**Caged hand-sensing mini drone**

**Who it is for**
- Children from 8 years and their families, who want a flying toy to play with by hand, without learning a handset.
- It is switched on, tossed, and hovers by itself. Players steer it by moving a hand near it.

**What it must do**
- Hover about 1 m above an indoor floor.
- Move away from a hand held 100 to 300 mm to its left or right.
- Fly for 6 minutes on a charge.
- At half charge, lift at least 1.3 times its own weight on full power.
- Recharge within 90 minutes.
- Show its state by a light that can be seen from above.

**Limits**
- At most 125 mm across and 55 mm high, standing on a floor.
- At most 42 g ready to fly.

**Use and safety**
- Dry rooms, with crashes into walls and furniture.
- Survives drops from 1 m onto a hard floor and still flies.
- A cage all round keeps fingers off the rotors. It is judged with the toy-safety finger probe for the age group.
- The battery cannot be reached without a tool.
- A blocked rotor must not overheat the toy.
- A damaged propeller can be replaced at home with simple tools.

**Must fit**
- The charging lead of our toy range: 5 V from USB, ending in a 2.0 mm barrel plug for a 0.6 mm pin.

**Volume**
- 200,000 a year.

The designer's answer:

**What the weight asks of the rotors**

The brief gives me 42 g and 125 mm. I budget 33 g, but the sum of the pieces comes to about 37.7 g, mostly because of the lower cage, so I size for 37.7 g. The load cases are a steady hover, full power on a half-spent cell, and a 1 m fall, which brings 0.0377 × 9.81 × 1 = 0.37 J onto whichever part of the cage lands first.

My first choice is between two large coaxial rotors and four small ones. In a 125 mm cage a coaxial pair could be about 105 mm across, with 87 cm² of disc. Four 36.5 mm rotors have only 42 cm², so they need more power. But dodging a hand means tilting, and a coaxial pair needs a swashplate or a moving weight for that. Four rotors tilt the drone by speed alone, and with diagonal pairs turning the same way their torques cancel. I take four.

Filling the whole 125 mm would allow rotors of about 41.5 mm. For the same lift and blade shape, torque grows with diameter. I estimate 0.35 mN m per rotor in hover at 36.5 mm, so the larger one needs 0.35 × 41.5/36.5 = 0.40 mN m. The motor I want, a 6 × 15 mm coreless can, is rated at 0.30. So I stay at 36.5 mm and a 110 mm cage. The shafts stand 29.2 mm from the centre, 41.3 mm apart, which leaves 4.8 mm between neighbouring discs. The tips clear the upper cage's nearest posts by 3 mm.

**Motors and cell**

The propellers sit straight on the 0.8 mm shafts. Gears would add parts and noise, and the can already turns at a useful speed. Hover takes about 36,100 rpm and 0.78 A a motor. On full power a half-spent cell sags to about 3.2 V and the rotors reach about 41,500 rpm. Lift goes with speed squared: 37.7 × (41.5/36.1)² = 50 g, or 1.32 times the weight. This depends on the winding, so I order the motors by their 0.94 ohm resistance as well as their size.

Hover torque is 17 % over the motor's rating. A larger can would cure that, but adds weight at all four corners. The overload stays open. The long charge between flights doesn't help, because so small a can heats up within one flight, so I cool the cans. Each loses 0.78² × 0.94 = 0.57 W in its winding, so every socket has a vent on the pod's side, where the rotor's wash reaches the can. How hot the cans are after six minutes of hover has to be measured. If it is too hot, the motors need larger cans, or the drone must come down to 37.7 × 0.30/0.35 = 32 g.

In hover each motor needs only about 2.6 V of the cell's 3.4 V, so the four draw 4 × 0.78 × 2.6/3.4 = 2.4 A from it. Six minutes takes 2.4 × 0.1 = 0.24 Ah, and a lithium cell should not be run flat, so I choose 0.3 Ah. The 802025 pack measures 27 × 20.5 × 8 mm, weighs 7.5 g and fits a round pod of 18.2 mm radius. Its 20C rating is 6 A, against 4.1 A on full power.

**A cage that opens at the rim**

The cage must let air through, take the crash, and open for the propellers. I split it about halfway up the rim, at 26.7 mm above the floor. If the seam lay above or below the rim, its eight slots would be closed windows in one piece, and the mould would need slides. With the seam in the middle, each cage carries half of every slot and both moulds open straight.

At 200,000 a year the cages, deck and battery cover are injection moulded in ABS, which is tough in thin sections and takes the metallic blue paint. The dome is 1.05 mm thick, with four broad ribs of 3.2 mm and thinner bars between them. Its windows widen upward, so steel shuts on steel there too. The lower cage is one piece: guard rings and arms, the pod's ring, four motor sockets, four feet and the holders for the side emitters.

The finger probe for children over three is 8.6 mm thick. The guard's three stout rings alone would leave gaps of 9.1 mm between them and 10.6 mm beside the pod, and the dome's bars alone would leave windows of 9 to 10 mm, so a small finger could reach the blades. A fine ring, 0.9 mm wide, therefore stands in each gap of the guard, and three rings of 0.8 mm cross the dome's windows. The widest opening left is 5.2 mm in the guard and about 7.5 mm in the dome. The two outer fine rings of the guard stand off the middle of their gaps, clear of the emitter holders, and the emitters' 4 mm sleeves still pass through endwise. All these rings weigh 1.2 g. I put the lift lost in the whole cage at 17 %, of which they take 5 %.

Four pegs locate the upper cage and four 1.4 × 6 mm screws hold it. Pegs and screws alternate round the rim. Turned by one pad, the cage meets each peg with a 1.1 mm screw hole and does not seat.

**The pod, stacked from the belly up**

The cell lies on the floor of the battery cover, low and central. Above it come a foam pad and the board. The 3.0 mm pad is squeezed to 2.3 mm, and a cell that swells by 10 % takes it to 1.5 mm. No lead or soldered pin passes through the board over the cell.

The board, 0.8 mm FR4, rests on four ledges of the lower cage. Ribs of the motor deck press on it from above and back up the switch, charge socket, receiver and down-looking emitter. The deck also caps the four motors. Each can is gripped by small crush ribs at both ends, because a drafted bore alone would hold it at one height only. A clear polycarbonate cover over the status light is trapped by its flange under the deck. Four screws from below pull battery cover, lower cage and deck together.

**Seeing a hand and the floor**

Three infrared emitters fire in turn, so one 38 kHz receiver can serve them all. Three receivers would add weight and wiring. Two emitters look out along the left and right arms; the third looks down beside the switch. The receiver lies in a well of the belly, with guards before and behind its lens and open sides. Black silicone sleeves keep stray light in. The receiver faces the floor and sees a hand only by light that comes in from the side, which makes this the least certain part of the design.

**Leads, assembly and repair**

Fourteen leads are soldered, without plugs. Motor leads rise through the socket vents and run inside the hollow arms, behind a fence that keeps them from under the deck's screw bosses. The side emitters' leads start along the tops of their arms, pass between small ears and duck under to the diodes, all below the rotors.

The electrical set is soldered and tested on the bench, then lowered into the lower cage. Motors go into their sockets and the side emitters snap in from below. Then come the pod cover, deck, battery cover and four screws. The propellers are pressed on, and the upper cage closes with four more screws.

To change a propeller, the owner takes out the four rim screws, removes the upper cage and lifts the propeller off with a fork in the 1.2 mm gap under its hub. Pips mark the clockwise blades and their two arms. A dead motor means unsoldering, which is workshop work.

A rotor stalled on a freshly charged cell, at 4.2 V, draws up to 4.2/0.94 = 4.5 A. The pack's 6 A protection would not trip on that, so the controller has to see it on a current shunt and cut the motors.

**Check against the brief**

- **Size:** met, 110 mm across against 125 and 45.9 mm high against 55.
- **Mass:** to be weighed. About 37.7 g as drawn leaves 4.3 g of the 42 for the board's chips, solder and paint, which aren't in the model.
- **Six minutes:** to be tested. 0.3/2.4 gives 7.5 minutes to an empty cell.
- **Lift of 1.3 times the weight:** to be tested on a thrust stand. My estimate is 1.32, which is less above the need than the estimate may be wrong. It allows only 50/1.3 = 38.5 g ready to fly, so the lower cage must get lighter.
- **Charging in 90 minutes:** to be tested. 0.3 Ah at 0.25 A takes 72 minutes, plus the tail of the charge. If that takes over 18 minutes, the charger has to give more current.
- **Start by a toss, hover height and hand sensing:** to be tested. A hand from the front or back is not sensed. If one at the side is missed between 100 and 300 mm, the receiver must be moved or doubled.
- **Status light from above:** to be tested. The cage's solid crown, 21.8 mm across, hides the middle of the 26.4 mm clear cover from straight above. The light shows round its edge, and at a slant through the lattice.
- **1 m drop:** to be tested. The weak points are the weld lines in the dome's 0.8 mm rings and in its thinnest bars, 1.2 mm wide. A broken ring would let a finger in. A crash into a wall brings no more energy up to √(2 × 9.81 × 1) = 4.4 m/s, so the top speed has to be measured too.
- **Fingers:** to be tested with the probe. By the drawing its 8.6 mm stay out of the lower guard's gaps, at most 5.2 mm, the rim's slots, 6.7 mm high, and the dome's windows, at most about 7.5 mm. In the widest window its round tip sinks in by 4.3 − √(4.3² − 3.75²) = 2.2 mm. The blades turn about 8 mm above the guard, about 8 mm inside the slots and little more than 10 mm below most of the dome. Next to the rim, where the dome turns down, their tips come within about 6 mm of its openings. These are about 5.7 mm wide and let the probe's tip in by about 1 mm.
- **Battery behind a tool:** met, four screws.
- **Blocked rotor:** to be tested with the final firmware. One shunt carries all four motors, and full power alone takes 4.1 A, so the cut-off current and delay have to be worked out first.
- **Propeller change at home:** to be tested, with a screwdriver and a fork. The fork isn't in the model yet and has to come with the toy, and the press must let go before the shaft leaves the motor.
- **Charging lead:** to be tested with the lead itself. The socket takes the 2.0 × 0.6 mm plug, but the receiver's well stands out of the belly 3 mm from the socket's centre, so a grip more than 6 mm thick would keep the plug from going home. I have to ask the buyer for its thickness, and move the socket if it is more.

design.py (build123d, millimetres) builds the pieces and their assembly, and ends with product, the parts list, where each made piece names the folder of its shop programs. Its other words: bodies: what moves as one, the first standing still; joins: how the copies of a body hold; joints: a tree, each at 0 in the pose drawn; holds_by: the pair that keeps a setting, or hand, or load; stops: copies that meet at the end of a range; cables: drawn only; order: each copy with the way it comes from, and how far; show: about six seconds of the product at work; yearly: how many are made in a year; spec: the ratings, loads, sizes and flows of such a product; drives: what moves each axis; balances: it walks, flies, swims or balances; tolerances: datums, sizes and fits that matter, by piece. Part 1 of 2:

FILE: design.py
"""Caged hand-sensing mini drone: four rotors on a lower cage, under a lattice dome."""
import functools
import math

from build123d import *
from build123d.topology.shape_core import SkipClean


WALL = 0.95
DRAFT = 1.0
BAR_DRAFT = 1.5  # draft of the lattice, the rings and the arms
FIT_DRAFT = 0.7  # draft of bores, posts and ribs
SHUT_OFF = 3.0  # draft where steel shuts on steel
FLOOR_UP = (Align.CENTER, Align.CENTER, Align.MIN)
HANGING = (Align.CENTER, Align.CENTER, Align.MAX)


def polar(radius, degrees):
    return radius * math.cos(math.radians(degrees)), radius * math.sin(math.radians(degrees))


def lean(height, degrees=DRAFT):
    return height * math.tan(math.radians(degrees))


# Rim: two rings with eight slots between them, half of each slot in each cage
RIM_R = 55.0
RIM_IN_R = 53.4
RIM_SEAM_Z = 26.7
RIM_TOP_Z = 31.2
RIM_BOTTOM_Z = 21.7
SLOT_TOP_Z = 29.9
SLOT_BOTTOM_Z = 23.2
SLOT_CORNER_R = 1.4
PAD_T, RIM_EDGE_R = 1.2, 0.25
PADS = 8
PAD_W = 10.0
POST_R = 52.2  # a post stands behind each pad
POST_D = 3.4
PEG_D, PEG_H, PEG_HOLE_D, PEG_HOLE_DEPTH = 1.5, 1.8, 1.75, 4.5
RIM_BOSS_D, POST_CORE_D = 5.0, 1.5

# Dome and its lattice
DOME_Z = 45.4
DOME_KNEE = (46.0, 38.5)
DOME_T = 1.05
CROWN_R, CROWN_RISE = 10.9, 0.5
BAR_BEVEL = 0.25
WINDOW_CORNER_R, WINDOW_REACH = 0.4, 9.0
RIB_W = 3.2
DIMPLE_R, DIMPLE_D, DIMPLE_DEPTH = 36.7, 1.8, 0.35
RIB_STEP_R, RIB_STEP_Z, RIB_STEP_W = 50.7, 35.3, 2.4
SHOULDER_R, SHOULDER_W = 51.7, 7.4  # the plate in which a broad rib ends
DOME_RINGS = ((25.0, 43.1), (38.5, 40.3), (49.2, 36.4))  # radius, top; they keep fingers out of the windows
DOME_RING_W, DOME_RING_H = 0.8, 1.0
LATTICE_R = RIM_R + 2
SECTOR = 360 / PADS
INNER_KNOT = polar(27.4, SECTOR / 2)
OUTER_KNOT = polar(38.3, SECTOR / 2)
STAR_TIP = polar(36.9, SECTOR)
FORK = polar(52.0, SECTOR)
BARS = [  # one eighth of the lattice, from a broad rib to a diagonal one: from, to, width
    ((0, 0), (LATTICE_R, 0), RIB_W),
    ((0, 0), polar(LATTICE_R, SECTOR), 1.6),
    (polar(50.5, SECTOR), polar(LATTICE_R, SECTOR), 2.4),
    ((18.4, 0), polar(11.2, SECTOR), 1.7),
    (polar(13.2, SECTOR / 2), polar(LATTICE_R, SECTOR / 2), 1.2),
    (INNER_KNOT, (37.9, 0), 1.4),
    (INNER_KNOT, STAR_TIP, 1.4),
    (OUTER_KNOT, (55.8, 0), 1.4),
    (OUTER_KNOT, FORK, 1.4),
]

# Guard under the rotors
GUARD_Z, GUARD_TOP_Z = 15.9, 18.3
GUARD_PARTING_Z = 17.6
RING_RADII = (29.4, 39.6, 49.7)
RING_BOTTOMS = (15.5, 15.5, GUARD_Z)
RING_W, EDGE_R = 1.1, 0.35
FINE_RING_RADII = (23.5, 35.6, 45.8)  # they keep fingers out of the gaps, and stand clear of the emitter holders' notches
FINE_RING_W, FINE_RING_Z = 0.9, (16.5, 18.05)
ARM_W = 2.9
GROOVE_W, GROOVE_DEPTH = 1.0, 1.3
EAR_L, EAR_T, EAR_H = 3.0, 1.2, 1.2
FRONT_EAR_R, BACK_EAR_R, PLAIN_EAR_R = 30.4, 35.6, 32.0
WEB_FOOT_W, WEB_WAIST_W, WEB_TOP_W = 3.2, 4.2, 8.0

# Pod: a ring of the lower cage, the deck on it and the battery cover under it
POD_R, POD_BORE_R, TUB_R = 18.2, 17.1, 18.1
POD_SEAM_Z = 19.2
BELLY_Z = 6.0
BELLY_EDGE_R = 1.4
TUB_FLOOR_Z = BELLY_Z + WALL
MOTOR_ARM_Z = 15.5
ARM_FLOOR_T = 1.3
LUG_T, LUG_R, LUG_ROOT_W, PILOT_PLAY = 1.4, 1.8, 5.2, 0.15
MOTOR_ARM_ROOT_W, MOTOR_ARM_END_W, MOTOR_ARM_BLEND_R = 9.0, 5.2, 5.0
WIRE_NOTCH_W, WIRE_NOTCH_H = 1.9, 1.0
DECK_TOP_Z, DECK_T = 22.7, 1.15
DECK_EDGE_R = 1.3
DECK_DRAFT = 5.0
CAP_TOP_Z, CAP_HOLE_D, CAP_DRAFT = 23.5, 4.6, 4.0
TAB_Z, TAB_T, TAB_W, TAB_END_R, TAB_PEG_R, TAB_HEEL_H = GUARD_TOP_Z + 0.1, 1.15, 3.6, 38.6, 36.6, 1.5
DECK_BEAD_R, DECK_BEAD_W, DECK_BEAD_H = 14.6, 1.4, 0.3
ARM_DIMPLE_R, ARM_DIMPLE_D, ARM_DIMPLE_DEPTH = 24.2, 1.4, 0.25
# In each motor arm the screw stands to one side and the leads lie on the other, behind a fence
DECK_SCREW_R, DECK_SCREW_ASIDE = 20.0, -1.0
FENCE_L, FENCE_T, FENCE_ASIDE, LEADS_ASIDE = 3.8, 1.0, 1.15, 2.2

# Motors, sockets and feet
MOTOR_R = 29.2
MOTOR_ANGLES = (45, 135, 225, 315)
STRAIGHT_ANGLES = (0, 90, 180, 270)
MOTOR_D, MOTOR_L = 6.0, 15.0
MOTOR_Z = 7.3
SHAFT_D, SHAFT_OUT, SHAFT_IN = 0.8, 5.5, 12.0
SOCKET_D, SOCKET_Z, SOCKET_EDGE_R = 8.8, 6.3, 1.0
SOCKET_BORE, CAP_BORE, CAP_ROOF_Z = 6.5, 6.8, MOTOR_Z + MOTOR_L + 0.2
CRUSH_RIB_D, CRUSH, SOCKET_RIB_H, CAP_RIB_H = 1.0, 0.1, 5.0, 1.8
VENT_W, VENT_REACH, LEAD_EXIT_R = 2.4, 4.6, 1.3
FOOT_D, FOOT_ROOT_R = 3.6, 0.5

# Propellers
PROP_D, PROP_PITCH = 36.5, 16.0
PRY_GAP = 1.2  # for the fork that lifts a propeller off
HUB_D, HUB_H, HUB_Z = 3.6, 4.8, CAP_TOP_Z + PRY_GAP
BLADE_Z = 3.4  # above the hub's lower face
BLADE_ROOT_T, BLADE_TIP_T, BLADE_EDGE_T = 0.7, 0.6, 0.35  # cambered plates, as thin as nylon fills
BLADE_W, BLADE_CAMBER, BLADE_STEEPEST, BLADE_TIP_W, BLADE_TIP_CORNER_R = 6.4, 0.4, 25.0, 4.6, 1.8
BLADE_CHORDS = {0.0: 2.2, 2.4: 3.4, 4.8: 5.0, 7.2: 6.0, 9.6: BLADE_W, 12.0: 6.3, 14.4: 5.9, 16.8: 5.2, 19.2: 4.4}  # radius: width
PROP_BORE, PROP_BORE_DEPTH = SHAFT_D - 0.03, MOTOR_Z + MOTOR_L + SHAFT_OUT - HUB_Z
PROP_ANGLES = (65, 143, -16, 20)
# A pip marks the clockwise propellers' blades and the arms that they belong on
PIP_D, PIP_H, BLADE_PIP_R, ARM_PIP_R = 1.0, 0.3, 3.4, 21.2

# Screws: 1.4 x 6, thread-forming
SCREW_D, SCREW_L, SCREW_HEAD_D, SCREW_HEAD_H = 1.4, 6.0, 2.7, 1.15
PILOT_D, TIP_ROOM, CLEARANCE_D, COUNTERBORE_D, BOSS_D = 1.1, 0.7, 1.7, 3.1, 3.0
DECK_SCREW_Z, DECK_BOSS_Z = MOTOR_ARM_Z - LUG_T, MOTOR_ARM_Z + ARM_FLOOR_T
RIM_SCREW_Z = RIM_SEAM_Z - 1.4

# Infrared emitters: flangeless T-1 (3 mm) diodes in black 2.5 x 4 tube, which is drawn unstretched
LED_D, LED_L, LEG_D, LEG_PITCH = 3.0, 5.3, 0.4, 2.54
SIDE_LEG_L = 3.1
SLEEVE_D, SLEEVE_BORE, SLEEVE_L, LED_RECESS = 4.0, 2.5, 9.0, 1.0
SIDE_EMITTER_R, SIDE_EMITTER_Z = 46.3, GUARD_Z - SLEEVE_D / 2
HOLDER_R, HOLDER_W, HOLDER_PLATE_W, HOLDER_PLATE_T = 43.6, 6.5, 7.0, 1.0
CHEEK_L, CHEEK_Z, CHEEK_GAP = 6.2, 11.5, 3.9
HOLDER_WINDOW_L, BARB_Y, BARB_Z = 2.0, 1.6, 12.7
REAR_BARB_R, REAR_WINDOW_L, REAR_LEG_L = 38.0, 1.4, 1.5
BARBS = ((HOLDER_R, HOLDER_WINDOW_L), (REAR_BARB_R, REAR_WINDOW_L))  # radius, length of the notch over it
END_STOP_T, END_STOP_W, END_STOP_Z, END_PLAY = 1.3, 1.8, 15.1, 0.1

# Cell 802025 as a taped pack with its protection circuit, under a soft pad that leaves it 10 % to swell
CELL_L, CELL_W, CELL_T, CELL_CORNER_R = 27.0, 20.5, 8.0, 1.0
CELL_TERRACE_L, CELL_TERRACE_T = 3.0, 5.0
CELL_PLAY = 0.25
FOAM_L, FOAM_W, FOAM_CORNER_R = 18.0, 15.0, 1.5
FOAM_T, FOAM_SQUEEZE = 3.0, 0.7
SIDE_RIB_X, END_RIB_Y, CELL_RIB_TOP_Z = 9.0, 6.0, 11.5

# Board: clamped between four ledges of the lower cage and ribs of the deck
BOARD_R, BOARD_T, BOARD_PLAY = 16.4, 0.8, 0.15
BOARD_Z = TUB_FLOOR_Z + CELL_T + FOAM_T - FOAM_SQUEEZE
BOARD_TOP_Z = BOARD_Z + BOARD_T
LEDGE_W, LEDGE_TIP_X, LEDGE_STEP_X = 1.4, CELL_L / 2 + 0.4, 14.95
NOTCH_X, NOTCH_Y, NOTCH_R = LEDGE_STEP_X - BOARD_PLAY, END_RIB_Y - LEDGE_W / 2 - BOARD_PLAY, 0.5
CLAMP_T = 1.3
BACKING_R, BACKING_ANGLES = 15.4, (85, 105, 265, 285)  # ribs behind the receiver, the socket, the switch and the emitter, clear of their solder joints

# What hangs under the board; no lead or pin comes through it over the cell
STRIP_Y = 13.3
SWITCH_AT, SWITCH_BODY, SWITCH_PIN_PITCH, SWITCH_TRAVEL = (-2.2, -STRIP_Y), (8.6, 3.7, 3.6), 2.5, 2.0
HANDLE_W, HANDLE_L = 1.5, 10.0
DOWN_EMITTER_AT, DOWN_SLEEVE_L = (4.6, -STRIP_Y), BOARD_Z - BELLY_Z
JACK_AT, JACK_BODY, JACK_NOSE_D, JACK_PIN_PITCH = (-4.6, 13.7), (4.4, 3.6), 3.4, 2.6
JACK_BORE, JACK_PIN_D, JACK_PLAY = 2.1, 0.6, 0.3  # for a 2.0 x 0.6 barrel plug
JACK_WALL_T = 1.1
PIN_OUT = BOARD_T + 0.5
BELLY_PLAY, LEAD_IN = 0.45, 0.4
MOTOR_PAD_R, MOTOR_PADS_ASIDE = 14.9, (0.9, 2.9)
EMITTER_PAD_AT, CELL_PAD_AT = (15.1, 0.9), (14.6, 3.2)
WIRE_HOLE_D, CELL_HOLE_D, COVER_PIN_HOLE_D = 0.8, 1.0, 1.3

# Receiver: Vishay Minicast case, its legs bent square, in a well of the belly between two guards
RECEIVER_AT, RECEIVER_BODY, RECEIVER_LEG, RECEIVER_BEND = (2.6, 14.3), (5.0, 6.95, 2.8), (0.5, 0.4), 1.8
RECEIVER_BACK_Z, RECEIVER_LENS_R = TUB_FLOOR_Z - 0.2, 2.0
RECEIVER_FACE_Z = RECEIVER_BACK_Z - RECEIVER_BODY[2]
RECEIVER_END_Y = RECEIVER_AT[1] - RECEIVER_BEND - RECEIVER_BODY[1]
RECEIVER_LENS_Y = RECEIVER_END_Y + RECEIVER_BODY[0] / 2
RECEIVER_LEGS_W = 2 * LEG_PITCH + RECEIVER_LEG[0]
WELL_W, WELL_L = RECEIVER_LEGS_W + 2 * BELLY_PLAY, RECEIVER_AT[1] + RECEIVER_LEG[1] / 2 - RECEIVER_END_Y + 2 * BELLY_PLAY
WELL_AT = (RECEIVER_AT[0], RECEIVER_END_Y - BELLY_PLAY + WELL_L / 2)
WELL_FLOOR_Z, LENS_GUARD_Z, LENS_GAP = RECEIVER_FACE_Z - 0.1, RECEIVER_FACE_Z - RECEIVER_LENS_R - 0.3, 5.2
SPACER_H, SPACER_T, SPACER_SLOT, SPACER_FIN_L, SPACER_FIN_PITCH, SPACER_FIN_DROP = BOARD_Z - RECEIVER_BACK_Z, 0.9, (RECEIVER_LEGS_W + 0.3, 1.0), 3.5, 3.0, 0.5

# Clear pod cover
COVER_R, COVER_SHOULDER_Z, COVER_TOP_Z, COVER_T = 13.2, 22.8, 25.9, 1.0
COVER_FLANGE_R, COVER_PLAY = 14.6, 0.2
COVER_FLANGE_Z = DECK_TOP_Z - DECK_T - COVER_T
COVER_RINGS, COVER_RING_W, COVER_RING_H = (2.8, 5.0, 7.2, 9.4, 11.6), 1.0, 0.22
COVER_POST_AT, COVER_POST_D, COVER_PIN_D = (12.1, END_RIB_Y), 1.9, 1.05


def in_a_row(centre, pitch, count):
    return [(centre[0] + (k - (count - 1) / 2) * pitch, centre[1]) for k in range(count)]


def on_arm(angle, out, aside):
    """A point along the motor arm at that angle, and aside from it toward the y axis."""
    (x, y), (u, v) = polar(out, angle), polar(aside if angle % 180 < 90 else -aside, angle + 90)
    return x + u, y + v


def arm_places(out, aside):
    return [Location(on_arm(angle, out, aside), angle) for angle in MOTOR_ANGLES]


SWITCH_PINS = in_a_row(SWITCH_AT, SWITCH_PIN_PITCH, 3)
RECEIVER_PINS = in_a_row(RECEIVER_AT, LEG_PITCH, 3)
DOWN_EMITTER_PINS = in_a_row(DOWN_EMITTER_AT, LEG_PITCH, 2)
JACK_PINS = in_a_row(JACK_AT, JACK_PIN_PITCH, 2)
MOTOR_PADS = [[on_arm(a, MOTOR_PAD_R, aside) for aside in MOTOR_PADS_ASIDE] for a in MOTOR_ANGLES]
EMITTER_PADS = [[(side * EMITTER_PAD_AT[0], s * EMITTER_PAD_AT[1]) for s in (-1, 1)] for side in (1, -1)]
CELL_PADS = [(CELL_PAD_AT[0], s * CELL_PAD_AT[1]) for s in (-1, 1)]
COVER_PINS = [(s * COVER_POST_AT[0], s * COVER_POST_AT[1]) for s in (1, -1)]
DECK_SCREWS = [on_arm(a, DECK_SCREW_R, DECK_SCREW_ASIDE) for a in MOTOR_ANGLES]


def rim_r(z):
    """The rim's outside, which leans in from the seam both ways."""
    return RIM_R - lean(abs(z - RIM_SEAM_Z), SHUT_OFF)


def turned_copies(shape, angles):
    return [shape.rotate(Axis.Z, angle) for angle in angles]


@functools.cache
def dome_line(depth=0.0):
    """The dome's section from the axis to the rim, so far under its outer face."""
    with BuildLine() as line:
        top = TangentArc((0, DOME_Z - depth), (DOME_KNEE[0] - 0.3 * depth, DOME_KNEE[1] - 0.95 * depth), tangent=(1, 0))
        TangentArc(top @ 1, (RIM_IN_R + DOME_T - depth, RIM_TOP_Z), tangent=top % 1)
    return line.wire()


def dome_z(radius):
    """Height of the dome's outer face, inside the knee."""
    ball = (DOME_KNEE[0] ** 2 / (DOME_Z - DOME_KNEE[1]) + DOME_Z - DOME_KNEE[1]) / 2
    return DOME_Z - ball + math.sqrt(ball**2 - radius**2)


@functools.cache
def under_dome(depth):
    """All that lies under the dome's section at that depth, down to the seam."""
    line = dome_line(depth)
    foot = (RIM_IN_R + DOME_T - depth, RIM_TOP_Z)
    with BuildPart() as room:
        with BuildSketch(Plane.XZ):
            with BuildLine():
                add(line)
                Polyline(foot, (foot[0], RIM_SEAM_Z), (0, RIM_SEAM_Z), (0, DOME_Z - depth))
            make_face()
        revolve(axis=Axis.Z)
    return room.part


@functools.cache
def rim_slot():
    """The slot between two of the rim's pads."""
    spread = math.tan(math.radians(SECTOR / 2) - math.asin(PAD_W / 2 / RIM_R))
    with BuildPart() as slot:
        for reach in (RIM_IN_R - 4, RIM_R + 1):
            with BuildSketch(Plane.YZ.offset(reach)):
                with Locations((0, (SLOT_TOP_Z + SLOT_BOTTOM_Z) / 2)):
                    RectangleRounded(2 * reach * spread, SLOT_TOP_Z - SLOT_BOTTOM_Z, SLOT_CORNER_R)
        loft(ruled=True)
    return slot.part.rotate(Axis.Z, SECTOR / 2)


@functools.cache
def lattice_windows():
    """The seven openings in an eighth of the dome, which widen upward from the height of their middles."""
    with BuildSketch() as eighth:
        Circle(LATTICE_R - 1)
        Circle(CROWN_R, mode=Mode.SUBTRACT)
        Polygon((0, 0), (2 * RIM_R, 0), polar(2 * RIM_R, SECTOR), align=None, mode=Mode.INTERSECT)
        for start, end, width in BARS:
            run = Vector(end) - Vector(start)
            with Locations(Location((Vector(start) + Vector(end)) / 2, math.degrees(math.atan2(run.Y, run.X)))):
                Rectangle(run.length, width, mode=Mode.SUBTRACT)
        Polygon((RIM_IN_R, 0), (LATTICE_R, 0), (LATTICE_R, SHOULDER_W / 2), (SHOULDER_R, SHOULDER_W / 2), align=None, mode=Mode.SUBTRACT)
        fillet(eighth.vertices(), WINDOW_CORNER_R)
    windows = []
    for outline in eighth.faces():
        middle = dome_z(outline.center().length) - DOME_T
        with BuildPart() as window:
            with BuildSketch(Plane.XY.offset(middle - WINDOW_REACH)):
                add(outline)
                offset(amount=-lean(WINDOW_REACH, BAR_DRAFT))
            extrude(amount=2 * WINDOW_REACH, taper=-BAR_DRAFT)
        windows.append(window.part)
    return windows


@functools.cache
def one_eighth():
    """The wedge between a straight arm and a diagonal one."""
    with BuildPart() as wedge:
        with BuildSketch():
            Polygon((0, 0), (2 * RIM_R, 0), polar(2 * RIM_R, SECTOR), align=None)
        extrude(amount=2 * DOME_Z)
    return wedge.part


def all_round(eighth):
    """An eighth, mirrored and turned to fill the circle."""
    return [*turned_copies(eighth, STRAIGHT_ANGLES), *turned_copies(eighth.mirror(Plane.XZ), STRAIGHT_ANGLES)]


def upper_cage_eighth():
    skin, hollow, post_limit = under_dome(0.0), under_dome(DOME_T), under_dome(DOME_T / 2)
    wedge, slot, windows = one_eighth(), rim_slot(), lattice_windows()
    with BuildPart() as rim:
        with BuildSketch(Plane.XZ) as band:
            Polygon((RIM_R - PAD_T, RIM_SEAM_Z), (RIM_R, RIM_SEAM_Z), (rim_r(RIM_TOP_Z), RIM_TOP_Z), (RIM_IN_R, RIM_TOP_Z), align=None)
            fillet(band.vertices().group_by(Axis.Y)[-1].sort_by(Axis.X)[-1], RIM_EDGE_R)
        revolve(axis=Axis.Z, revolution_arc=SECTOR)
        add(slot, mode=Mode.SUBTRACT)
    with BuildPart() as posts:
        with BuildSketch(Plane.XY.offset(RIM_SEAM_Z)):
            with Locations((POST_R, 0), polar(POST_R, SECTOR)):
                Circle(POST_D / 2)
        extrude(amount=DOME_Z - RIM_SEAM_Z, taper=-FIT_DRAFT)
        add(post_limit, mode=Mode.INTERSECT)
        add(wedge, mode=Mode.INTERSECT)
    with BuildPart() as rings:
        with BuildSketch(Plane.XZ):
            for at in DOME_RINGS:
                with Locations(at):
                    Trapezoid(DOME_RING_W, DOME_RING_H, 90 - SHUT_OFF, align=(Align.CENTER, Align.MAX))
        revolve(axis=Axis.Z, revolution_arc=SECTOR)
    with BuildPart() as eighth:
        add(skin)
        add(hollow, mode=Mode.SUBTRACT)
        split(bisect_by=Plane.XY.offset(RIM_TOP_Z))
        add(wedge, mode=Mode.INTERSECT)
        Cylinder(CROWN_R - 1.5, 2 * DOME_Z, align=FLOOR_UP, mode=Mode.SUBTRACT)
        # Lattice, its upper edges bevelled
        add(windows, mode=Mode.SUBTRACT)
        outside = [f for f in eighth.faces() if f.normal_at().Z > 0.5]
        walls = {e for f in eighth.faces() if abs(f.normal_at().Z) < 0.05 and 0.1 < math.degrees(math.atan2(f.center().Y, f.center().X)) < SECTOR - 0.1 for e in f.edges()}
        chamfer([e for f in outside for e in f.edges() if e in walls], BAR_BEVEL)
        add([rim.part, posts.part, rings.part])
        # The broad rib has a dimple, and a step where it turns down to the rim
        with Locations((DIMPLE_R, 0, dome_z(DIMPLE_R) - DIMPLE_DEPTH)):
            Cylinder(DIMPLE_D / 2, 1, align=FLOOR_UP, mode=Mode.SUBTRACT)
        with Locations((RIB_STEP_R, 0, RIB_STEP_Z)):
            Box(RIM_R - RIB_STEP_R, RIB_STEP_W, 2, align=(Align.MIN, Align.CENTER, Align.MIN), mode=Mode.SUBTRACT)
        # A peg hole under the broad rib and a screw's pilot under the diagonal one, too narrow for a peg
        with Locations((POST_R, 0, RIM_SEAM_Z)):
            Cone(PEG_HOLE_D / 2, PEG_HOLE_D / 2 - lean(PEG_HOLE_DEPTH), PEG_HOLE_DEPTH, align=FLOOR_UP, mode=Mode.SUBTRACT)
        with Locations((*polar(POST_R, SECTOR), RIM_SEAM_Z)):
            Cylinder(PILOT_D / 2, RIM_SCREW_Z + SCREW_L + TIP_ROOM - RIM_SEAM_Z, align=FLOOR_UP, mode=Mode.SUBTRACT)
    return eighth.part


def crown():
    """The plain boss in the middle of the lattice."""
    edge = CROWN_R - 0.5
    with BuildPart() as boss:
        with BuildSketch(Plane.XZ):
            with BuildLine():
                top = TangentArc((0, DOME_Z + CROWN_RISE), (edge, dome_z(edge) - 0.05), tangent=(1, 0))
                under = TangentArc((0, DOME_Z + CROWN_RISE - DOME_T - 0.2), (edge, dome_z(edge) - DOME_T - 0.1), tangent=(1, 0))
                Line(top @ 0, under @ 0)
                Line(top @ 1, under @ 1)
            make_face()
        revolve(axis=Axis.Z)
    return boss.part


@functools.cache
def make_upper_cage():
    eighths, boss = all_round(upper_cage_eighth()), crown()
    with BuildPart() as cage, SkipClean():
        add([*eighths, boss], clean=False)
    return cage.part


@functools.cache
def pod_outline(inset=0.0):
    """The pod with its four motor arms at the seam; with an inset, the room in it, which leaves the arms' roots thicker."""
    with BuildSketch() as star:
        Circle(POD_R - inset)
        with PolarLocations(0, 4, SECTOR):
            root, end = MOTOR_ARM_ROOT_W / 2 - inset, MOTOR_ARM_END_W / 2 - inset
            Polygon((POD_R - 3, -root), (MOTOR_R, -end), (MOTOR_R, end), (POD_R - 3, root), align=None)
        fillet([v for v in star.vertices() if abs(math.hypot(v.X, v.Y) - POD_R + inset) < 0.01 and min(abs(v.X), abs(v.Y)) > 1], MOTOR_ARM_BLEND_R)
    return star.face()


def pod_wall(inset, base, height, degrees):
    """The pod's outline, raised or sunk from a level and narrowing as it goes."""
    outline, level = pod_outline(inset), Plane.XY.offset(base)
    with BuildPart() as wall:
        with BuildSketch(level):
            add(outline)
        extrude(amount=height)
        draft([f for f in wall.faces() if abs(f.normal_at().Z) < 0.01], level, math.copysign(degrees, height))
    return wall.part


def socket_vents():
    """Each socket is open toward the pod: the rotor's wash cools the can there, and the leads rise into the arm"""
    floor, low, high = SOCKET_Z - 0.1, MOTOR_R - VENT_REACH, MOTOR_R - LEAD_EXIT_R + 0.5
    top = MOTOR_ARM_Z + ARM_FLOOR_T + 0.1
    with BuildPart() as vent:
        with BuildSketch(Plane.XY.offset(floor)):
            with Locations(((low + high) / 2, 0)):
                Rectangle(high - low, VENT_W)
        extrude(amount=top - floor, taper=-SHUT_OFF)
    return turned_copies(vent.part, MOTOR_ANGLES)


@functools.cache
def pod_room():
    """The room through the pod's ring and in the motor arms and sockets, open at the seam."""
    vents, arms = socket_vents(), pod_wall(WALL, POD_SEAM_Z, MOTOR_ARM_Z + ARM_FLOOR_T - POD_SEAM_Z, DRAFT)
    with BuildPart() as room:
        add([arms, *vents])
        with Locations((0, 0, MOTOR_ARM_Z)):
            Cone(POD_BORE_R - lean(ARM_FLOOR_T), POD_BORE_R, ARM_FLOOR_T, align=FLOOR_UP)
        with Locations((0, 0, MOTOR_Z)), PolarLocations(MOTOR_R, 4, SECTOR):
            Cone(SOCKET_BORE / 2 - lean(POD_SEAM_Z - MOTOR_Z, FIT_DRAFT), SOCKET_BORE / 2, POD_SEAM_Z - MOTOR_Z, align=FLOOR_UP)
    return room.part


def lead_fences():
    """A fence in each motor arm keeps the leads from under the deck's boss"""
    foot = DECK_BOSS_Z - 0.1
    with BuildPart() as fences:
        with BuildSketch(Plane.XY.offset(foot)):
            with Locations(*arm_places(DECK_SCREW_R - 0.3, FENCE_ASIDE)):
                RectangleRounded(FENCE_L, FENCE_T, 0.3)
        extrude(amount=POD_SEAM_Z - foot, taper=FIT_DRAFT)
    return fences.solids()


def crush_ribs(base, height):
    """Four ribs that crush on each motor, rising or hanging from a level, with a lead-in at their free ends"""
    r, way = CRUSH_RIB_D / 2, math.copysign(1, height)
    with BuildPart() as rib:
        with BuildSketch(Plane.XZ):
            taper = lean(abs(height), FIT_DRAFT) / 2
            Polygon((0, -0.2 * way), (r + taper, -0.2 * way), (r - taper, height), (0, height + way), align=None)
        revolve(axis=Axis.Z)
    with BuildPart() as ribs:
        with Locations((0, 0, base)), PolarLocations(MOTOR_R, 4, SECTOR), PolarLocations(MOTOR_D / 2 + r - CRUSH, 4, SECTOR):
            add(rib.part)
    return ribs.solids()


def board_ledges():
    """Four ledges carry the board, and step up into its notches; the cell passes between their tips"""
    wall_x, top = math.sqrt((POD_R - WALL / 2) ** 2 - END_RIB_Y**2) - 0.1, BOARD_TOP_Z - 0.1
    with BuildPart() as ledges:
        with BuildSketch(Plane.XZ.offset(-END_RIB_Y)):
            Polygon((LEDGE_TIP_X, MOTOR_ARM_Z), (wall_x, MOTOR_ARM_Z), (wall_x, top), (LEDGE_STEP_X + 0.3, top), (LEDGE_STEP_X, top - 0.3), (LEDGE_STEP_X, BOARD_Z), (LEDGE_TIP_X, BOARD_Z), align=None)
        extrude(amount=LEDGE_W / 2, both=True)
        draft(ledges.faces().filter_by(Axis.Y), Plane.XY.offset(BOARD_Z), DRAFT)
        mirror(about=Plane.XZ)
        mirror(about=Plane.YZ)
    return ledges.solids()


def pod():
    """The pod's ring with its motor arms, sockets and feet, still solid."""
    outline = pod_outline()
    arms = pod_wall(0, GUARD_PARTING_Z, MOTOR_ARM_Z - GUARD_PARTING_Z, SHUT_OFF)
    with BuildPart() as socket:
        with BuildSketch(Plane.XZ) as section:
            low = SOCKET_D / 2 - lean(GUARD_PARTING_Z - SOCKET_Z, FIT_DRAFT)
            Polygon((0, 0), (FOOT_D / 2 - lean(SOCKET_Z), 0), (FOOT_D / 2, SOCKET_Z), (low, SOCKET_Z), (SOCKET_D / 2, GUARD_PARTING_Z), (SOCKET_D / 2, POD_SEAM_Z), (0, POD_SEAM_Z), align=None)
            fillet([v for v in section.vertices() if (v.Y < 1 and v.X > 1) or abs(v.X - low) < 0.01], SOCKET_EDGE_R)
            fillet([v for v in section.vertices() if abs(v.X - FOOT_D / 2) + abs(v.Y - SOCKET_Z) < 0.01], FOOT_ROOT_R)
        revolve(axis=Axis.Z)
    with BuildPart() as body:
        with BuildSketch(Plane.XY.offset(GUARD_PARTING_Z)):
            add(outline)
        extrude(amount=POD_SEAM_Z - GUARD_PARTING_Z)
        add(arms)
        with PolarLocations(MOTOR_R, 4, SECTOR):
            add(socket.part)
    return body.part


def tub_bowl(inset):
    """The battery cover's bowl; with an inset, the room in it."""
    with BuildPart() as bowl:
        with BuildSketch(Plane.XZ) as section:
            floor, r = BELLY_Z + inset, TUB_R - inset
            Polygon((0, floor), (r - lean(MOTOR_ARM_Z - floor), floor), (r, MOTOR_ARM_Z), (0, MOTOR_ARM_Z), align=None)
            fillet(section.vertices().group_by(Axis.Y)[0].sort_by(Axis.X)[-1], BELLY_EDGE_R - inset)
        revolve(axis=Axis.Z)
    return bowl.part


def cell_ribs():
    """Ribs round the cell; those at its sides rise into the pod's ring as pilots"""
    wall_r, foot, pilot_z = TUB_R - WALL / 2 - 0.1, TUB_FLOOR_Z - 0.1, MOTOR_ARM_Z + 0.8
    end_x, side_y = math.sqrt(wall_r**2 - END_RIB_Y**2), math.sqrt(wall_r**2 - SIDE_RIB_X**2)
    cell_x, cell_y, opens = CELL_L / 2 + CELL_PLAY, CELL_W / 2 + CELL_PLAY, lean(CELL_RIB_TOP_Z - foot)
    pilot_y = math.sqrt((POD_BORE_R - PILOT_PLAY) ** 2 - (SIDE_RIB_X + WALL / 2) ** 2)
    with BuildPart() as end_rib:
        with BuildSketch(Plane.XZ.offset(-END_RIB_Y)):
            Polygon((cell_x, foot), (end_x - 0.15, foot), (end_x, CELL_RIB_TOP_Z), (cell_x + opens, CELL_RIB_TOP_Z), align=None)
        extrude(amount=WALL / 2, both=True)
        draft(end_rib.faces().filter_by(Axis.Y), Plane.XY.offset(CELL_RIB_TOP_Z), FIT_DRAFT)
    with BuildPart() as ribs:
        with BuildSketch(Plane.YZ.offset(SIDE_RIB_X)):
            Polygon((cell_y, foot), (side_y - 0.15, foot), (side_y, MOTOR_ARM_Z), (pilot_y, MOTOR_ARM_Z), (pilot_y - 0.2, pilot_z), (pilot_y - 1.2, pilot_z), (cell_y + opens, CELL_RIB_TOP_Z), align=None)
        extrude(amount=WALL / 2, both=True)
        draft(ribs.faces().filter_by(Axis.X), Plane.XY.offset(pilot_z), FIT_DRAFT)
        add(end_rib.part)
        mirror(about=Plane.XZ)
        mirror(about=Plane.YZ)
    return ribs.solids()


def receiver_well():
    """The receiver's well from outside: open to both sides at the lens, with a guard before and behind it"""
    top = BELLY_Z + WALL / 2
    with BuildPart() as well:
        with BuildSketch(Plane.XY.offset(top)):
            with Locations(WELL_AT):
                RectangleRounded(WELL_W + 2 * WALL, WELL_L + 2 * WALL, BELLY_PLAY + WALL)
        extrude(amount=LENS_GUARD_Z - top, taper=FIT_DRAFT)
        with BuildSketch(Plane.YZ.offset(WELL_AT[0])):
            front, back, under = RECEIVER_LENS_Y - LENS_GAP / 2, RECEIVER_LENS_Y + LENS_GAP / 2, WELL_FLOOR_Z - WALL
            Polygon((front - 0.1, 0), (back + 0.1, 0), (back, RECEIVER_FACE_Z), (front, RECEIVER_FACE_Z), align=None)
            Polygon((back + WALL + 0.1, 0), (TUB_R, 0), (TUB_R, under), (back + WALL + 0.2, under), align=None)
        extrude(amount=WELL_W, both=True, mode=Mode.SUBTRACT)
    return well.part


@functools.cache
def belly_openings():
    """For the receiver, the down emitter, the switch's handle and the charge socket, with lead-ins from inside"""
    mouth_z = TUB_FLOOR_Z - LEAD_IN
    openings = (
        (WELL_AT, WELL_W, WELL_L, BELLY_PLAY, WELL_FLOOR_Z),
        (SWITCH_AT, HANDLE_W + SWITCH_TRAVEL + 2 * BELLY_PLAY, HANDLE_W + 2 * BELLY_PLAY, BELLY_PLAY, BELLY_Z),
    )
    with BuildPart() as ways:
        for at, length, width, corner, floor in openings:
            for height, taper in ((floor - mouth_z, FIT_DRAFT), (1.5 * LEAD_IN, -30)):
                with BuildSketch(Plane.XY.offset(mouth_z)):
                    with Locations(at):
                        RectangleRounded(length, width, corner)
                extrude(amount=height, taper=taper)
        with Locations((*DOWN_EMITTER_AT, mouth_z)):
            r = SLEEVE_D / 2 + BELLY_PLAY
            Cylinder(r, mouth_z - BELLY_Z, align=HANGING)
            Cone(r, r + LEAD_IN, 1.5 * LEAD_IN, align=FLOOR_UP)
        with Locations((*JACK_AT, BELLY_Z)):
            Cylinder(JACK_NOSE_D / 2 + JACK_PLAY, WALL + 0.1, align=FLOOR_UP)
    return ways.solids()


@functools.cache
def make_battery_cover():
    outside, inside, ribs, well, openings = tub_bowl(0), tub_bowl(WALL), cell_ribs(), receiver_well(), belly_openings()
    with BuildPart() as cover:
        add([outside, well])
        # Lugs under the motor arms take the four screws that close the pod
        with BuildSketch(Plane.XY.offset(DECK_SCREW_Z)):
            with Locations(*arm_places(DECK_SCREW_R, DECK_SCREW_ASIDE)):
                root, tip = TUB_R - WALL - DECK_SCREW_R, LUG_R / 2
                Polygon((root, -LUG_ROOT_W / 2), (tip, -0.8 * LUG_R), (tip, 0.8 * LUG_R), (root, LUG_ROOT_W / 2), align=None)
                Circle(LUG_R)
                Circle(CLEARANCE_D / 2, mode=Mode.SUBTRACT)
        extrude(amount=LUG_T)
        add([inside, *openings], mode=Mode.SUBTRACT)
        add(ribs)
        # A wall between the charge socket and the cell
        with BuildSketch(Plane.XY.offset(TUB_FLOOR_Z - 0.1)):
            with Locations((JACK_AT[0], CELL_W / 2 + CELL_PLAY + JACK_WALL_T / 2)):
                RectangleRounded(JACK_BODY[0] + 0.4, JACK_WALL_T, 0.3)
        extrude(amount=CELL_T, taper=FIT_DRAFT)
    return cover.part


def bowl_line():
    """The outside of the webs that rise from the outer ring to the rim."""
    ring, rim = RING_RADII[-1], rim_r(RIM_BOTTOM_Z) - 0.3
    return [(ring + 0.4, GUARD_Z + 0.2), (ring + 3.0, GUARD_Z + 2.5), (rim, RIM_BOTTOM_Z + 0.1), (rim, SLOT_BOTTOM_Z - 0.4)]


def web_inside():
    ring = RING_RADII[-1]
    return [(ring, GUARD_PARTING_Z), (ring + 2.0, GUARD_Z + 3.5), (RIM_IN_R + 0.4, SLOT_BOTTOM_Z - 0.4)]


def bar_section(width, bottom, top):
    """A ring's or arm's section: widest at the mould's parting, with draft both ways and round edges."""
    half = [(width / 2 - lean(abs(z - GUARD_PARTING_Z), BAR_DRAFT), z) for z in (bottom, GUARD_PARTING_Z, top)]
    with BuildSketch() as section:
        Polygon(*half, *[(-x, z) for x, z in half[::-1]], align=None)
        fillet([v for v in section.vertices() if abs(v.Y - GUARD_PARTING_Z) > 0.01], EDGE_R)
    return section.face()


def guard_eighth():
    """Rings, half of a straight and of a diagonal arm, their webs, and the rim with its pads and bosses."""
    wedge, slot, ring = one_eighth(), rim_slot(), RING_RADII[-1]
    arm_section = bar_section(ARM_W, GUARD_Z + 0.05, GUARD_TOP_Z - 0.05)
    ring_sections = [bar_section(RING_W, bottom, GUARD_TOP_Z) for bottom in RING_BOTTOMS]
    ring_sections += [bar_section(FINE_RING_W, *FINE_RING_Z) for _ in FINE_RING_RADII]
    with BuildPart() as rim:
        with BuildSketch(Plane.XZ) as band:
            Polygon((RIM_IN_R + 0.2, RIM_BOTTOM_Z), (rim_r(RIM_BOTTOM_Z), RIM_BOTTOM_Z), (RIM_R, RIM_SEAM_Z), (RIM_R - PAD_T, RIM_SEAM_Z), align=None)
            fillet(band.vertices().group_by(Axis.Y)[0].sort_by(Axis.X)[-1], RIM_EDGE_R)
        revolve(axis=Axis.Z, revolution_arc=SECTOR)
        add(slot, mode=Mode.SUBTRACT)
    with BuildPart() as webs:
        with BuildSketch(Plane.XZ):
            Polygon(*bowl_line(), *web_inside()[::-1], (ring, GUARD_Z + 0.2), align=None)
        revolve(axis=Axis.Z, revolution_arc=SECTOR)
        side = [(ring - 1, WEB_FOOT_W / 2), (ring + 2, WEB_WAIST_W / 2), (RIM_R, WEB_TOP_W / 2)]
        with BuildSketch(Plane.XY.offset(GUARD_Z)):
            with PolarLocations(0, 2, 0, 2 * SECTOR):
                Polygon(*[(x, -y) for x, y in side], *side[::-1], align=None)
        extrude(amount=RIM_SEAM_Z - GUARD_Z, taper=-DRAFT, mode=Mode.INTERSECT)
    with BuildPart() as bosses:
        with BuildSketch(Plane.XY.offset(RIM_SEAM_Z)):
            for angle, d in ((0, POST_D), (SECTOR, RIM_BOSS_D)):
                with Locations(polar(POST_R, angle)):
                    Circle(d / 2)
        extrude(amount=GUARD_Z - RIM_SEAM_Z, taper=-FIT_DRAFT)
        with BuildSketch(Plane.XZ):
            line = [(r - 0.05, z + 0.05) for r, z in bowl_line()]
            Polygon((0, line[0][1]), *line, (line[-1][0], RIM_SEAM_Z), (0, RIM_SEAM_Z), align=None)
        revolve(axis=Axis.Z, mode=Mode.INTERSECT)
    with BuildPart() as arm:
        with BuildSketch(Plane.YZ.offset(POD_R - WALL / 2)):
            add(arm_section)
        extrude(amount=ring + 0.2 - POD_R + WALL / 2)
    diagonal = arm.part.split(Plane.YZ.offset(MOTOR_R))
    with BuildPart() as eighth:
        with BuildSketch(Plane.XZ):
            for r, section in zip((*RING_RADII, *FINE_RING_RADII), ring_sections):
                with Locations((r, 0)):
                    add(section)
        revolve(axis=Axis.Z, revolution_arc=SECTOR)
        add([arm.part, diagonal.rotate(Axis.Z, SECTOR), webs.part, rim.part, bosses.part])
        # Pegs for the deck's tab and for the upper cage
        with Locations((*polar(TAB_PEG_R, SECTOR), TAB_Z + TAB_T - PEG_H), (POST_R, 0, RIM_SEAM_Z)):
            Cone(PEG_D / 2, PEG_D / 2 - 0.1, PEG_H, align=FLOOR_UP)
        add(wedge, mode=Mode.INTERSECT)
        # The post is cored, and the screw has its seat and its way in, from below
        with Locations((POST_R, 0, RIM_SCREW_Z)):
            depth = RIM_SCREW_Z - GUARD_Z + 1
            Cone(POST_CORE_D / 2 + lean(depth, FIT_DRAFT), POST_CORE_D / 2, depth, align=HANGING, mode=Mode.SUBTRACT)
        with Locations((*polar(POST_R, SECTOR), RIM_SCREW_Z)):
            Cylinder(CLEARANCE_D / 2, RIM_SEAM_Z - RIM_SCREW_Z, align=FLOOR_UP, mode=Mode.SUBTRACT)
            Cone(COUNTERBORE_D / 2 + lean(depth, FIT_DRAFT), COUNTERBORE_D / 2, depth, align=HANGING, mode=Mode.SUBTRACT)
    return eighth.part


@functools.cache
def arm_grooves():
    """The arms are channels from ring to ring, but for where a holder or a tab sits on them."""
    inner, middle, outer = zip((POD_R - RING_W / 2, *RING_RADII[:2]), RING_RADII)
    spans = ((inner, STRAIGHT_ANGLES), (middle, STRAIGHT_ANGLES), (outer, (90, 270, *MOTOR_ANGLES)))
    with BuildPart() as grooves:
        with BuildSketch(Plane.XY.offset(GUARD_TOP_Z)):
            for (start, end), angles in spans:
                with Locations(*[Location(polar((start + end) / 2, a), a) for a in angles]):
                    RectangleRounded(end - start - RING_W - 0.2, GROOVE_W, 0.3)
        extrude(amount=-GROOVE_DEPTH, taper=SHUT_OFF)
    return grooves.solids()


@functools.cache
def holder_notches():
    """The ways down through the emitter holders, which leave a barb under each."""
    with BuildPart() as notches:
        with BuildSketch(Plane.XY.offset(BARB_Z)):
            for r, length in BARBS:
                with GridLocations(2 * r, BARB_Y + HOLDER_PLATE_W / 2, 2, 2):
                    Rectangle(length, HOLDER_PLATE_W / 2 - BARB_Y)
        extrude(amount=GUARD_TOP_Z - BARB_Z, taper=-SHUT_OFF)
    return notches.part


def emitter_holders():
    """Under each side arm a sleeve snaps in between two cheeks and two legs, over two pairs of barbs, between two end stops."""
    plate_z, root = GUARD_TOP_Z - 0.2, CHEEK_GAP / 2
    leg_r, barb_r = REAR_BARB_R + REAR_WINDOW_L / 2 - 0.1, REAR_BARB_R - REAR_WINDOW_L / 2 + 0.1
    with BuildSketch(Plane.XZ.offset(-root)) as outlines:
        with Locations((HOLDER_R, plate_z - 0.5)):
            Trapezoid(CHEEK_L, plate_z - 0.5 - CHEEK_Z, 82, rotation=180, align=(Align.CENTER, Align.MIN))
        # The rear leg hangs from the middle ring
        Polygon((barb_r, CHEEK_Z), (leg_r + REAR_LEG_L - 0.2, CHEEK_Z), (leg_r + REAR_LEG_L, plate_z - 0.5), (leg_r, plate_z - 0.5), (leg_r, BARB_Z), (barb_r, BARB_Z), align=None)
    jaws = []
    for outline, (r, length) in zip(outlines.sketch.faces().sort_by(Axis.X, reverse=True), BARBS):
        with BuildPart() as jaw:
            extrude(outline, amount=(HOLDER_W - CHEEK_GAP) / 2, dir=(0, 1, 0))
            draft(jaw.faces().filter_by(Axis.Y), Plane.XY.offset(SIDE_EMITTER_Z), -FIT_DRAFT)
            with BuildSketch(Plane.YZ.offset(r)):
                Polygon((root + 0.1, CHEEK_Z), (root + 0.3, CHEEK_Z), (root + 0.3, BARB_Z), (BARB_Y, BARB_Z), (BARB_Y, BARB_Z - 0.4), align=None)
            extrude(amount=length / 2 - 0.1, both=True)
        jaws += [jaw.part, jaw.part.mirror(Plane.XZ)]
    with BuildPart() as holders:
        with BuildSketch(Plane.XY.offset(plate_z)):
            with Locations((sum(RING_RADII[1:]) / 2, 0)):
                Rectangle(RING_RADII[2] - RING_RADII[1], HOLDER_PLATE_W)
        extrude(amount=-HOLDER_PLATE_T)
        # End stops
        with BuildSketch(Plane.XY.offset(GUARD_Z + 0.5)):
            with Locations((SIDE_EMITTER_R - SLEEVE_L / 2, 0)), GridLocations(SLEEVE_L + 2 * END_PLAY + END_STOP_T, 0, 2, 1):
                Rectangle(END_STOP_T, END_STOP_W)
        extrude(amount=END_STOP_Z - GUARD_Z - 0.5, taper=SHUT_OFF)
        add(jaws)
        mirror(about=Plane.YZ)
    return holders.solids()


def wire_ears():
    side = GROOVE_W / 2 + EAR_T / 2 + 0.1
    with BuildPart() as ears:
        with BuildSketch(Plane.XY.offset(GUARD_PARTING_Z)):
            with Locations(*[(s * r, y) for s in (1, -1) for r, y in ((FRONT_EAR_R, -side), (BACK_EAR_R, side))]):
                RectangleRounded(EAR_L, EAR_T, 0.3)
            with GridLocations(2 * side, 2 * PLAIN_EAR_R, 2, 2):
                RectangleRounded(EAR_T, EAR_L, 0.3)
        extrude(amount=GUARD_TOP_Z + EAR_H - GUARD_PARTING_Z, taper=DRAFT)
    return ears.solids()


@functools.cache
def make_lower_cage():
    body, guard, holders, ears = pod(), all_round(guard_eighth()), emitter_holders(), wire_ears()
    rooms = [pod_room(), *holder_notches().solids(), *arm_grooves()]
    ribs = [*board_ledges(), *lead_fences(), *crush_ribs(MOTOR_Z, SOCKET_RIB_H)]
    with BuildPart() as ways:
        with Locations((0, 0, GUARD_TOP_Z - 0.2)), PolarLocations(POD_R - WALL / 2, 4):
            Box(WALL + 0.2, WIRE_NOTCH_W, 2, align=FLOOR_UP)
        # Saddles in the middle ring for the emitters' sleeves
        with Locations((0, 0, SIDE_EMITTER_Z)), PolarLocations(RING_RADII[1], 2):
            Cylinder(SLEEVE_D / 2 - 0.03, 1.6 * RING_W, rotation=(0, 90, 0))
        # The pod's screws come up through the motor arms
        with Locations((0, 0, MOTOR_ARM_Z - 0.1)), Locations(*DECK_SCREWS):
            Cylinder(CLEARANCE_D / 2, ARM_FLOOR_T + 0.2, align=FLOOR_UP)
    with BuildPart() as cage, SkipClean():
        add([body, *guard, *holders, *ears], clean=False)
        add([*rooms, *ways.solids()], clean=False, mode=Mode.SUBTRACT)
        add(ribs, clean=False)
    return cage.part


@functools.cache
def deck_room():
    """The room under the deck and in its caps."""
    arms = pod_wall(DECK_T, POD_SEAM_Z, DECK_TOP_Z - DECK_T - POD_SEAM_Z, DECK_DRAFT)
    with BuildPart() as room:
        add(arms)
        with Locations((0, 0, POD_SEAM_Z)), PolarLocations(MOTOR_R, 4, SECTOR):
            Cone(CAP_BORE / 2, CAP_BORE / 2 - lean(CAP_ROOF_Z - POD_SEAM_Z, CAP_DRAFT), CAP_ROOF_Z - POD_SEAM_Z, align=FLOOR_UP)
        # Notches for the side emitters' leads
        with BuildSketch(Plane.XY.offset(POD_SEAM_Z)):
            with PolarLocations(POD_R - DECK_T / 2, 2):
                Rectangle(2 * DECK_T, WIRE_NOTCH_W + 2 * lean(WIRE_NOTCH_H, SHUT_OFF))
        extrude(amount=WIRE_NOTCH_H, taper=SHUT_OFF)
    return room.part


def board_clamp(at, tip, wall):
    """A rib from the deck's roof and wall down onto the board, in the plane at; tip and wall lie along it"""
    roof, free = DECK_TOP_Z - DECK_T + 0.1, wall - 0.7
    with BuildPart() as rib:
        with BuildSketch(at):
            Polygon((tip, BOARD_TOP_Z), (free - 0.1, BOARD_TOP_Z), (free, POD_SEAM_Z), (wall, POD_SEAM_Z), (wall - 0.5, roof), (tip - 0.05, roof), align=None)
        extrude(amount=CLAMP_T / 2, both=True)
        draft(rib.faces().filter_by(at), Plane.XY.offset(BOARD_TOP_Z), -FIT_DRAFT)
    return rib.part


def board_clamps():
    wall_r = POD_R - WALL / 2 - 0.05
    over_ledge = board_clamp(Plane.XZ.offset(-END_RIB_Y), LEDGE_TIP_X, math.sqrt(wall_r**2 - END_RIB_Y**2))
    backing = board_clamp(Plane.XZ, BACKING_R, wall_r)
    return [*turned_copies(over_ledge, (0, 180)), *turned_copies(over_ledge.mirror(Plane.XZ), (0, 180)), *turned_copies(backing, BACKING_ANGLES)]

@functools.cache
def make_deck():
    shell, room = pod_wall(0, POD_SEAM_Z, DECK_TOP_Z - POD_SEAM_Z, DECK_DRAFT), deck_room()
    ribs = [*crush_ribs(CAP_ROOF_Z, -CAP_RIB_H), *board_clamps()]
    with BuildPart() as cap:
        Cone(SOCKET_D / 2, SOCKET_D / 2 - lean(CAP_TOP_Z - POD_SEAM_Z, CAP_DRAFT), CAP_TOP_Z - POD_SEAM_Z, align=FLOOR_UP)
        fillet(cap.edges().sort_by(Axis.Z)[-1], 0.8)
    with BuildPart() as tab:
        with BuildSketch(Plane.XZ):
            root, heel, top = SOCKET_BORE / 2 - 0.1, SOCKET_D / 2 + 0.2, TAB_Z + TAB_T
            end, shoulder = TAB_END_R - MOTOR_R, POD_SEAM_Z + TAB_HEEL_H
            Polygon((root, POD_SEAM_Z), (heel, POD_SEAM_Z), (heel, TAB_Z), (end, TAB_Z), (end, top), (heel + 1.4, top), (heel + 0.4, shoulder), (root, shoulder), align=None)
        extrude(amount=TAB_W / 2, both=True)
    with BuildPart() as deck:
        add(shell)
        fillet([e for e in deck.edges().group_by(Axis.Z)[-1] if math.hypot((e @ 0.5).X, (e @ 0.5).Y) < MOTOR_R - 1], DECK_EDGE_R)
        with Locations((0, 0, POD_SEAM_Z)), PolarLocations(MOTOR_R, 4, SECTOR):
            add(cap.part)
        # A bead round the cover, and outside each cap a tab that drops over a peg
        with BuildSketch(Plane.XZ):
            bead = (DECK_BEAD_W**2 / 4 / DECK_BEAD_H + DECK_BEAD_H) / 2
            with Locations((DECK_BEAD_R, DECK_TOP_Z + DECK_BEAD_H - bead)):
                Circle(bead)
        revolve(axis=Axis.Z)
        with PolarLocations(MOTOR_R, 4, SECTOR):
            add(tab.part)
        add(room, mode=Mode.SUBTRACT)
        add(ribs)
        # Screw bosses, tied to the arms' sides, stand on the floors of the motor arms
        with BuildSketch(Plane.XY.offset(POD_SEAM_Z)):
            with Locations(*arm_places(DECK_SCREW_R, DECK_SCREW_ASIDE - BOSS_D / 2 + 0.2)):
                Rectangle(BOSS_D - 0.6, 1.8)
        extrude(amount=DECK_TOP_Z - DECK_T + 0.1 - POD_SEAM_Z)
        with Locations((0, 0, DECK_BOSS_Z)), Locations(*DECK_SCREWS):
            Cone(BOSS_D / 2, BOSS_D / 2 + lean(DECK_TOP_Z - DECK_BOSS_Z), DECK_TOP_Z - DECK_BOSS_Z - DECK_T / 2, align=FLOOR_UP)
            Cylinder(PILOT_D / 2, DECK_SCREW_Z + SCREW_L + TIP_ROOM - DECK_BOSS_Z, align=FLOOR_UP, mode=Mode.SUBTRACT)
        # A dimple on each arm, with a pad under it, and a pip on the arms of the clockwise rotors
        with Locations((0, 0, DECK_TOP_Z - DECK_T / 2)), PolarLocations(ARM_DIMPLE_R, 4, SECTOR):
            Cone(ARM_DIMPLE_D / 2 + 0.3, ARM_DIMPLE_D / 2 + 0.6, DECK_T / 2 + ARM_DIMPLE_DEPTH + 0.1, align=HANGING)
        with Locations((0, 0, DECK_TOP_Z)):
            with PolarLocations(ARM_DIMPLE_R, 4, SECTOR):
                Cylinder(ARM_DIMPLE_D / 2, ARM_DIMPLE_DEPTH, align=HANGING, mode=Mode.SUBTRACT)
            with PolarLocations(ARM_PIP_R, 2, SECTOR):
                Cone(PIP_D / 2, PIP_D / 2 - 0.1, PIP_H, align=FLOOR_UP)
        # Openings for the cover, the shafts and the pegs
        with BuildSketch(Plane.XY.offset(TAB_Z)):
            Circle(COVER_R + COVER_PLAY)
            with PolarLocations(MOTOR_R, 4, SECTOR):
                Circle(CAP_HOLE_D / 2)
            with PolarLocations(TAB_PEG_R, 4, SECTOR):
                Circle(PEG_HOLE_D / 2)
        extrude(amount=CAP_TOP_Z - TAB_Z, mode=Mode.SUBTRACT)
    return deck.part


def cover_section(inset):
    """The cover's dome down to its flange's underside; with an inset, the room in it."""
    shoulder = (COVER_R - 0.1 - inset, COVER_SHOULDER_Z - 0.7 * inset)
    with BuildSketch() as section:
        with BuildLine():
            TangentArc((0, COVER_TOP_Z - inset), shoulder, tangent=(1, 0))
            Polyline(shoulder, (COVER_R - inset, COVER_FLANGE_Z), (0, COVER_FLANGE_Z), (0, COVER_TOP_Z - inset))
        make_face()
    return section.face()


@functools.cache
def make_pod_cover():
    outside, inside = cover_section(0), cover_section(COVER_T + 0.05)
    crown = outside.edges().filter_by(GeomType.CIRCLE)[0]
    bead = (COVER_RING_W**2 / 4 / COVER_RING_H + COVER_RING_H) / 2
    centre, ball = crown.arc_center, crown.radius + COVER_RING_H - bead
    with BuildPart() as cover:
        with BuildSketch(Plane.XZ):
            add(outside)
            # Ring ribs that spread the light
            for r in COVER_RINGS:
                with Locations((r, centre.Y + math.sqrt(ball**2 - r**2))):
                    Circle(bead)
            with Locations((0, COVER_FLANGE_Z)):
                Rectangle(COVER_FLANGE_R, COVER_T, align=(Align.MIN, Align.MIN))
            add(inside, mode=Mode.SUBTRACT)
        revolve(axis=Axis.Z)
        # Four posts stand on the board beside its ledges, and two pins locate on it
        with Locations((0, 0, BOARD_TOP_Z)):
            with GridLocations(2 * COVER_POST_AT[0], 2 * COVER_POST_AT[1], 2, 2):
                Cone(COVER_POST_D / 2, COVER_POST_D / 2 + 0.05, COVER_FLANGE_Z - BOARD_TOP_Z, align=FLOOR_UP)
            with Locations(*COVER_PINS):
                Cone(COVER_PIN_D / 2 - 0.05, COVER_PIN_D / 2, BOARD_T, align=HANGING)
    return cover.part


def blade_z(radius, across):
    """Height of the middle of a blade that lies along +x and leads toward +y."""
    slope = min(PROP_PITCH / (2 * math.pi * max(radius, 0.1)), math.tan(math.radians(BLADE_STEEPEST)))
    return BLADE_Z + across * slope - BLADE_CAMBER * (2 * across / BLADE_W) ** 2


@functools.cache
def make_propeller_ccw():
    with BuildPart() as blade:
        for radius, chord in BLADE_CHORDS.items():
            with BuildSketch(Plane.YZ.offset(radius)):
                with BuildLine():
                    thickness = BLADE_ROOT_T + (BLADE_TIP_T - BLADE_ROOT_T) * radius / max(BLADE_CHORDS)
                    across = ((-chord / 2, BLADE_EDGE_T), (0, thickness), (chord / 2, BLADE_EDGE_T))
                    top, bottom = (ThreePointArc(*[(y, blade_z(radius, y) + side * t / 2) for y, t in across]) for side in (1, -1))
                    Line(top @ 0, bottom @ 0)
                    Line(top @ 1, bottom @ 1)
                make_face()
        loft()
        # Rounded tip
        with BuildSketch() as plan:
            root, tip = PROP_BORE, PROP_D / 2
            Polygon((root, -BLADE_W), (tip, -BLADE_TIP_W / 2), (tip, BLADE_TIP_W / 2), (root, BLADE_W), align=None)
            fillet(plan.vertices().group_by(Axis.X)[-1], BLADE_TIP_CORNER_R)
        extrude(amount=2 * HUB_H, mode=Mode.INTERSECT)
    with BuildPart() as prop:
        with BuildSketch(Plane.XZ) as hub:
            lead = PROP_BORE / 2 + 0.25
            Polygon((lead, 0), (HUB_D / 2 - 0.1, 0), (HUB_D / 2, BLADE_Z - 1.2), (HUB_D / 2, HUB_H), (0, HUB_H), (0, PROP_BORE_DEPTH), (PROP_BORE / 2, PROP_BORE_DEPTH), (PROP_BORE / 2, 0.3), align=None)
            fillet(hub.vertices().group_by(Axis.Y)[-1].sort_by(Axis.X)[-1], 0.7)
        revolve(axis=Axis.Z)
        add(turned_copies(blade.part, (0, 180)))
    return prop.part


def make_propeller_cw():
    other = make_propeller_ccw()
    with BuildPart() as prop:
        add(other)
        mirror(about=Plane.XZ, mode=Mode.REPLACE)
        with Locations((0, 0, BLADE_Z)), PolarLocations(BLADE_PIP_R, 2):
            Cone(PIP_D / 2, PIP_D / 2 - 0.1, BLADE_ROOT_T / 2 + PIP_H, align=FLOOR_UP)
    return prop.part


def board_outline():
    with BuildSketch() as outline:
        Circle(BOARD_R)
        with GridLocations(2 * NOTCH_X + 4, 2 * NOTCH_Y + 4, 2, 2):
            RectangleRounded(4, 4, NOTCH_R, mode=Mode.SUBTRACT)
    return outline.face()


def make_board():
    outline = board_outline()
    wires = [p for pair in (*MOTOR_PADS, *EMITTER_PADS) for p in pair]
    with BuildPart() as board:
        with BuildSketch():
            add(outline)
            for places, d in ((wires + SWITCH_PINS + DOWN_EMITTER_PINS + JACK_PINS + RECEIVER_PINS, WIRE_HOLE_D), (CELL_PADS, CELL_HOLE_D), (COVER_PINS, COVER_PIN_HOLE_D)):
                with Locations(*places):
                    Circle(d / 2, mode=Mode.SUBTRACT)
        extrude(amount=BOARD_T)
    return board.part


def make_receiver_spacer():
    """Hangs from the board's underside at z = 0 round the receiver's legs; its two fins stand on the receiver's back"""
    length, width = SPACER_SLOT
    with BuildPart() as spacer:
        with BuildSketch():
            RectangleRounded(length + 2 * SPACER_T, width + 2 * SPACER_T, SPACER_T + 0.2)
        extrude(amount=SPACER_FIN_DROP - SPACER_H, taper=FIT_DRAFT)
        with BuildSketch():
            with Locations((0, -width / 2 - 0.2)), GridLocations(SPACER_FIN_PITCH, 0, 2, 1):
                RectangleRounded(SPACER_T + 0.1, SPACER_FIN_L - width / 2 - 0.2, 0.3, align=(Align.CENTER, Align.MAX))
        extrude(amount=-SPACER_H, taper=FIT_DRAFT)
        with BuildSketch(Plane.XY.offset(-SPACER_H)):
            RectangleRounded(length, width, 0.2)
        extrude(amount=SPACER_H, taper=-FIT_DRAFT, mode=Mode.SUBTRACT)
    return spacer.part


def make_cell_pad():
    with BuildPart() as pad:
        with BuildSketch():
            RectangleRounded(FOAM_L, FOAM_W, FOAM_CORNER_R)
        extrude(amount=FOAM_T)
    return pad.part
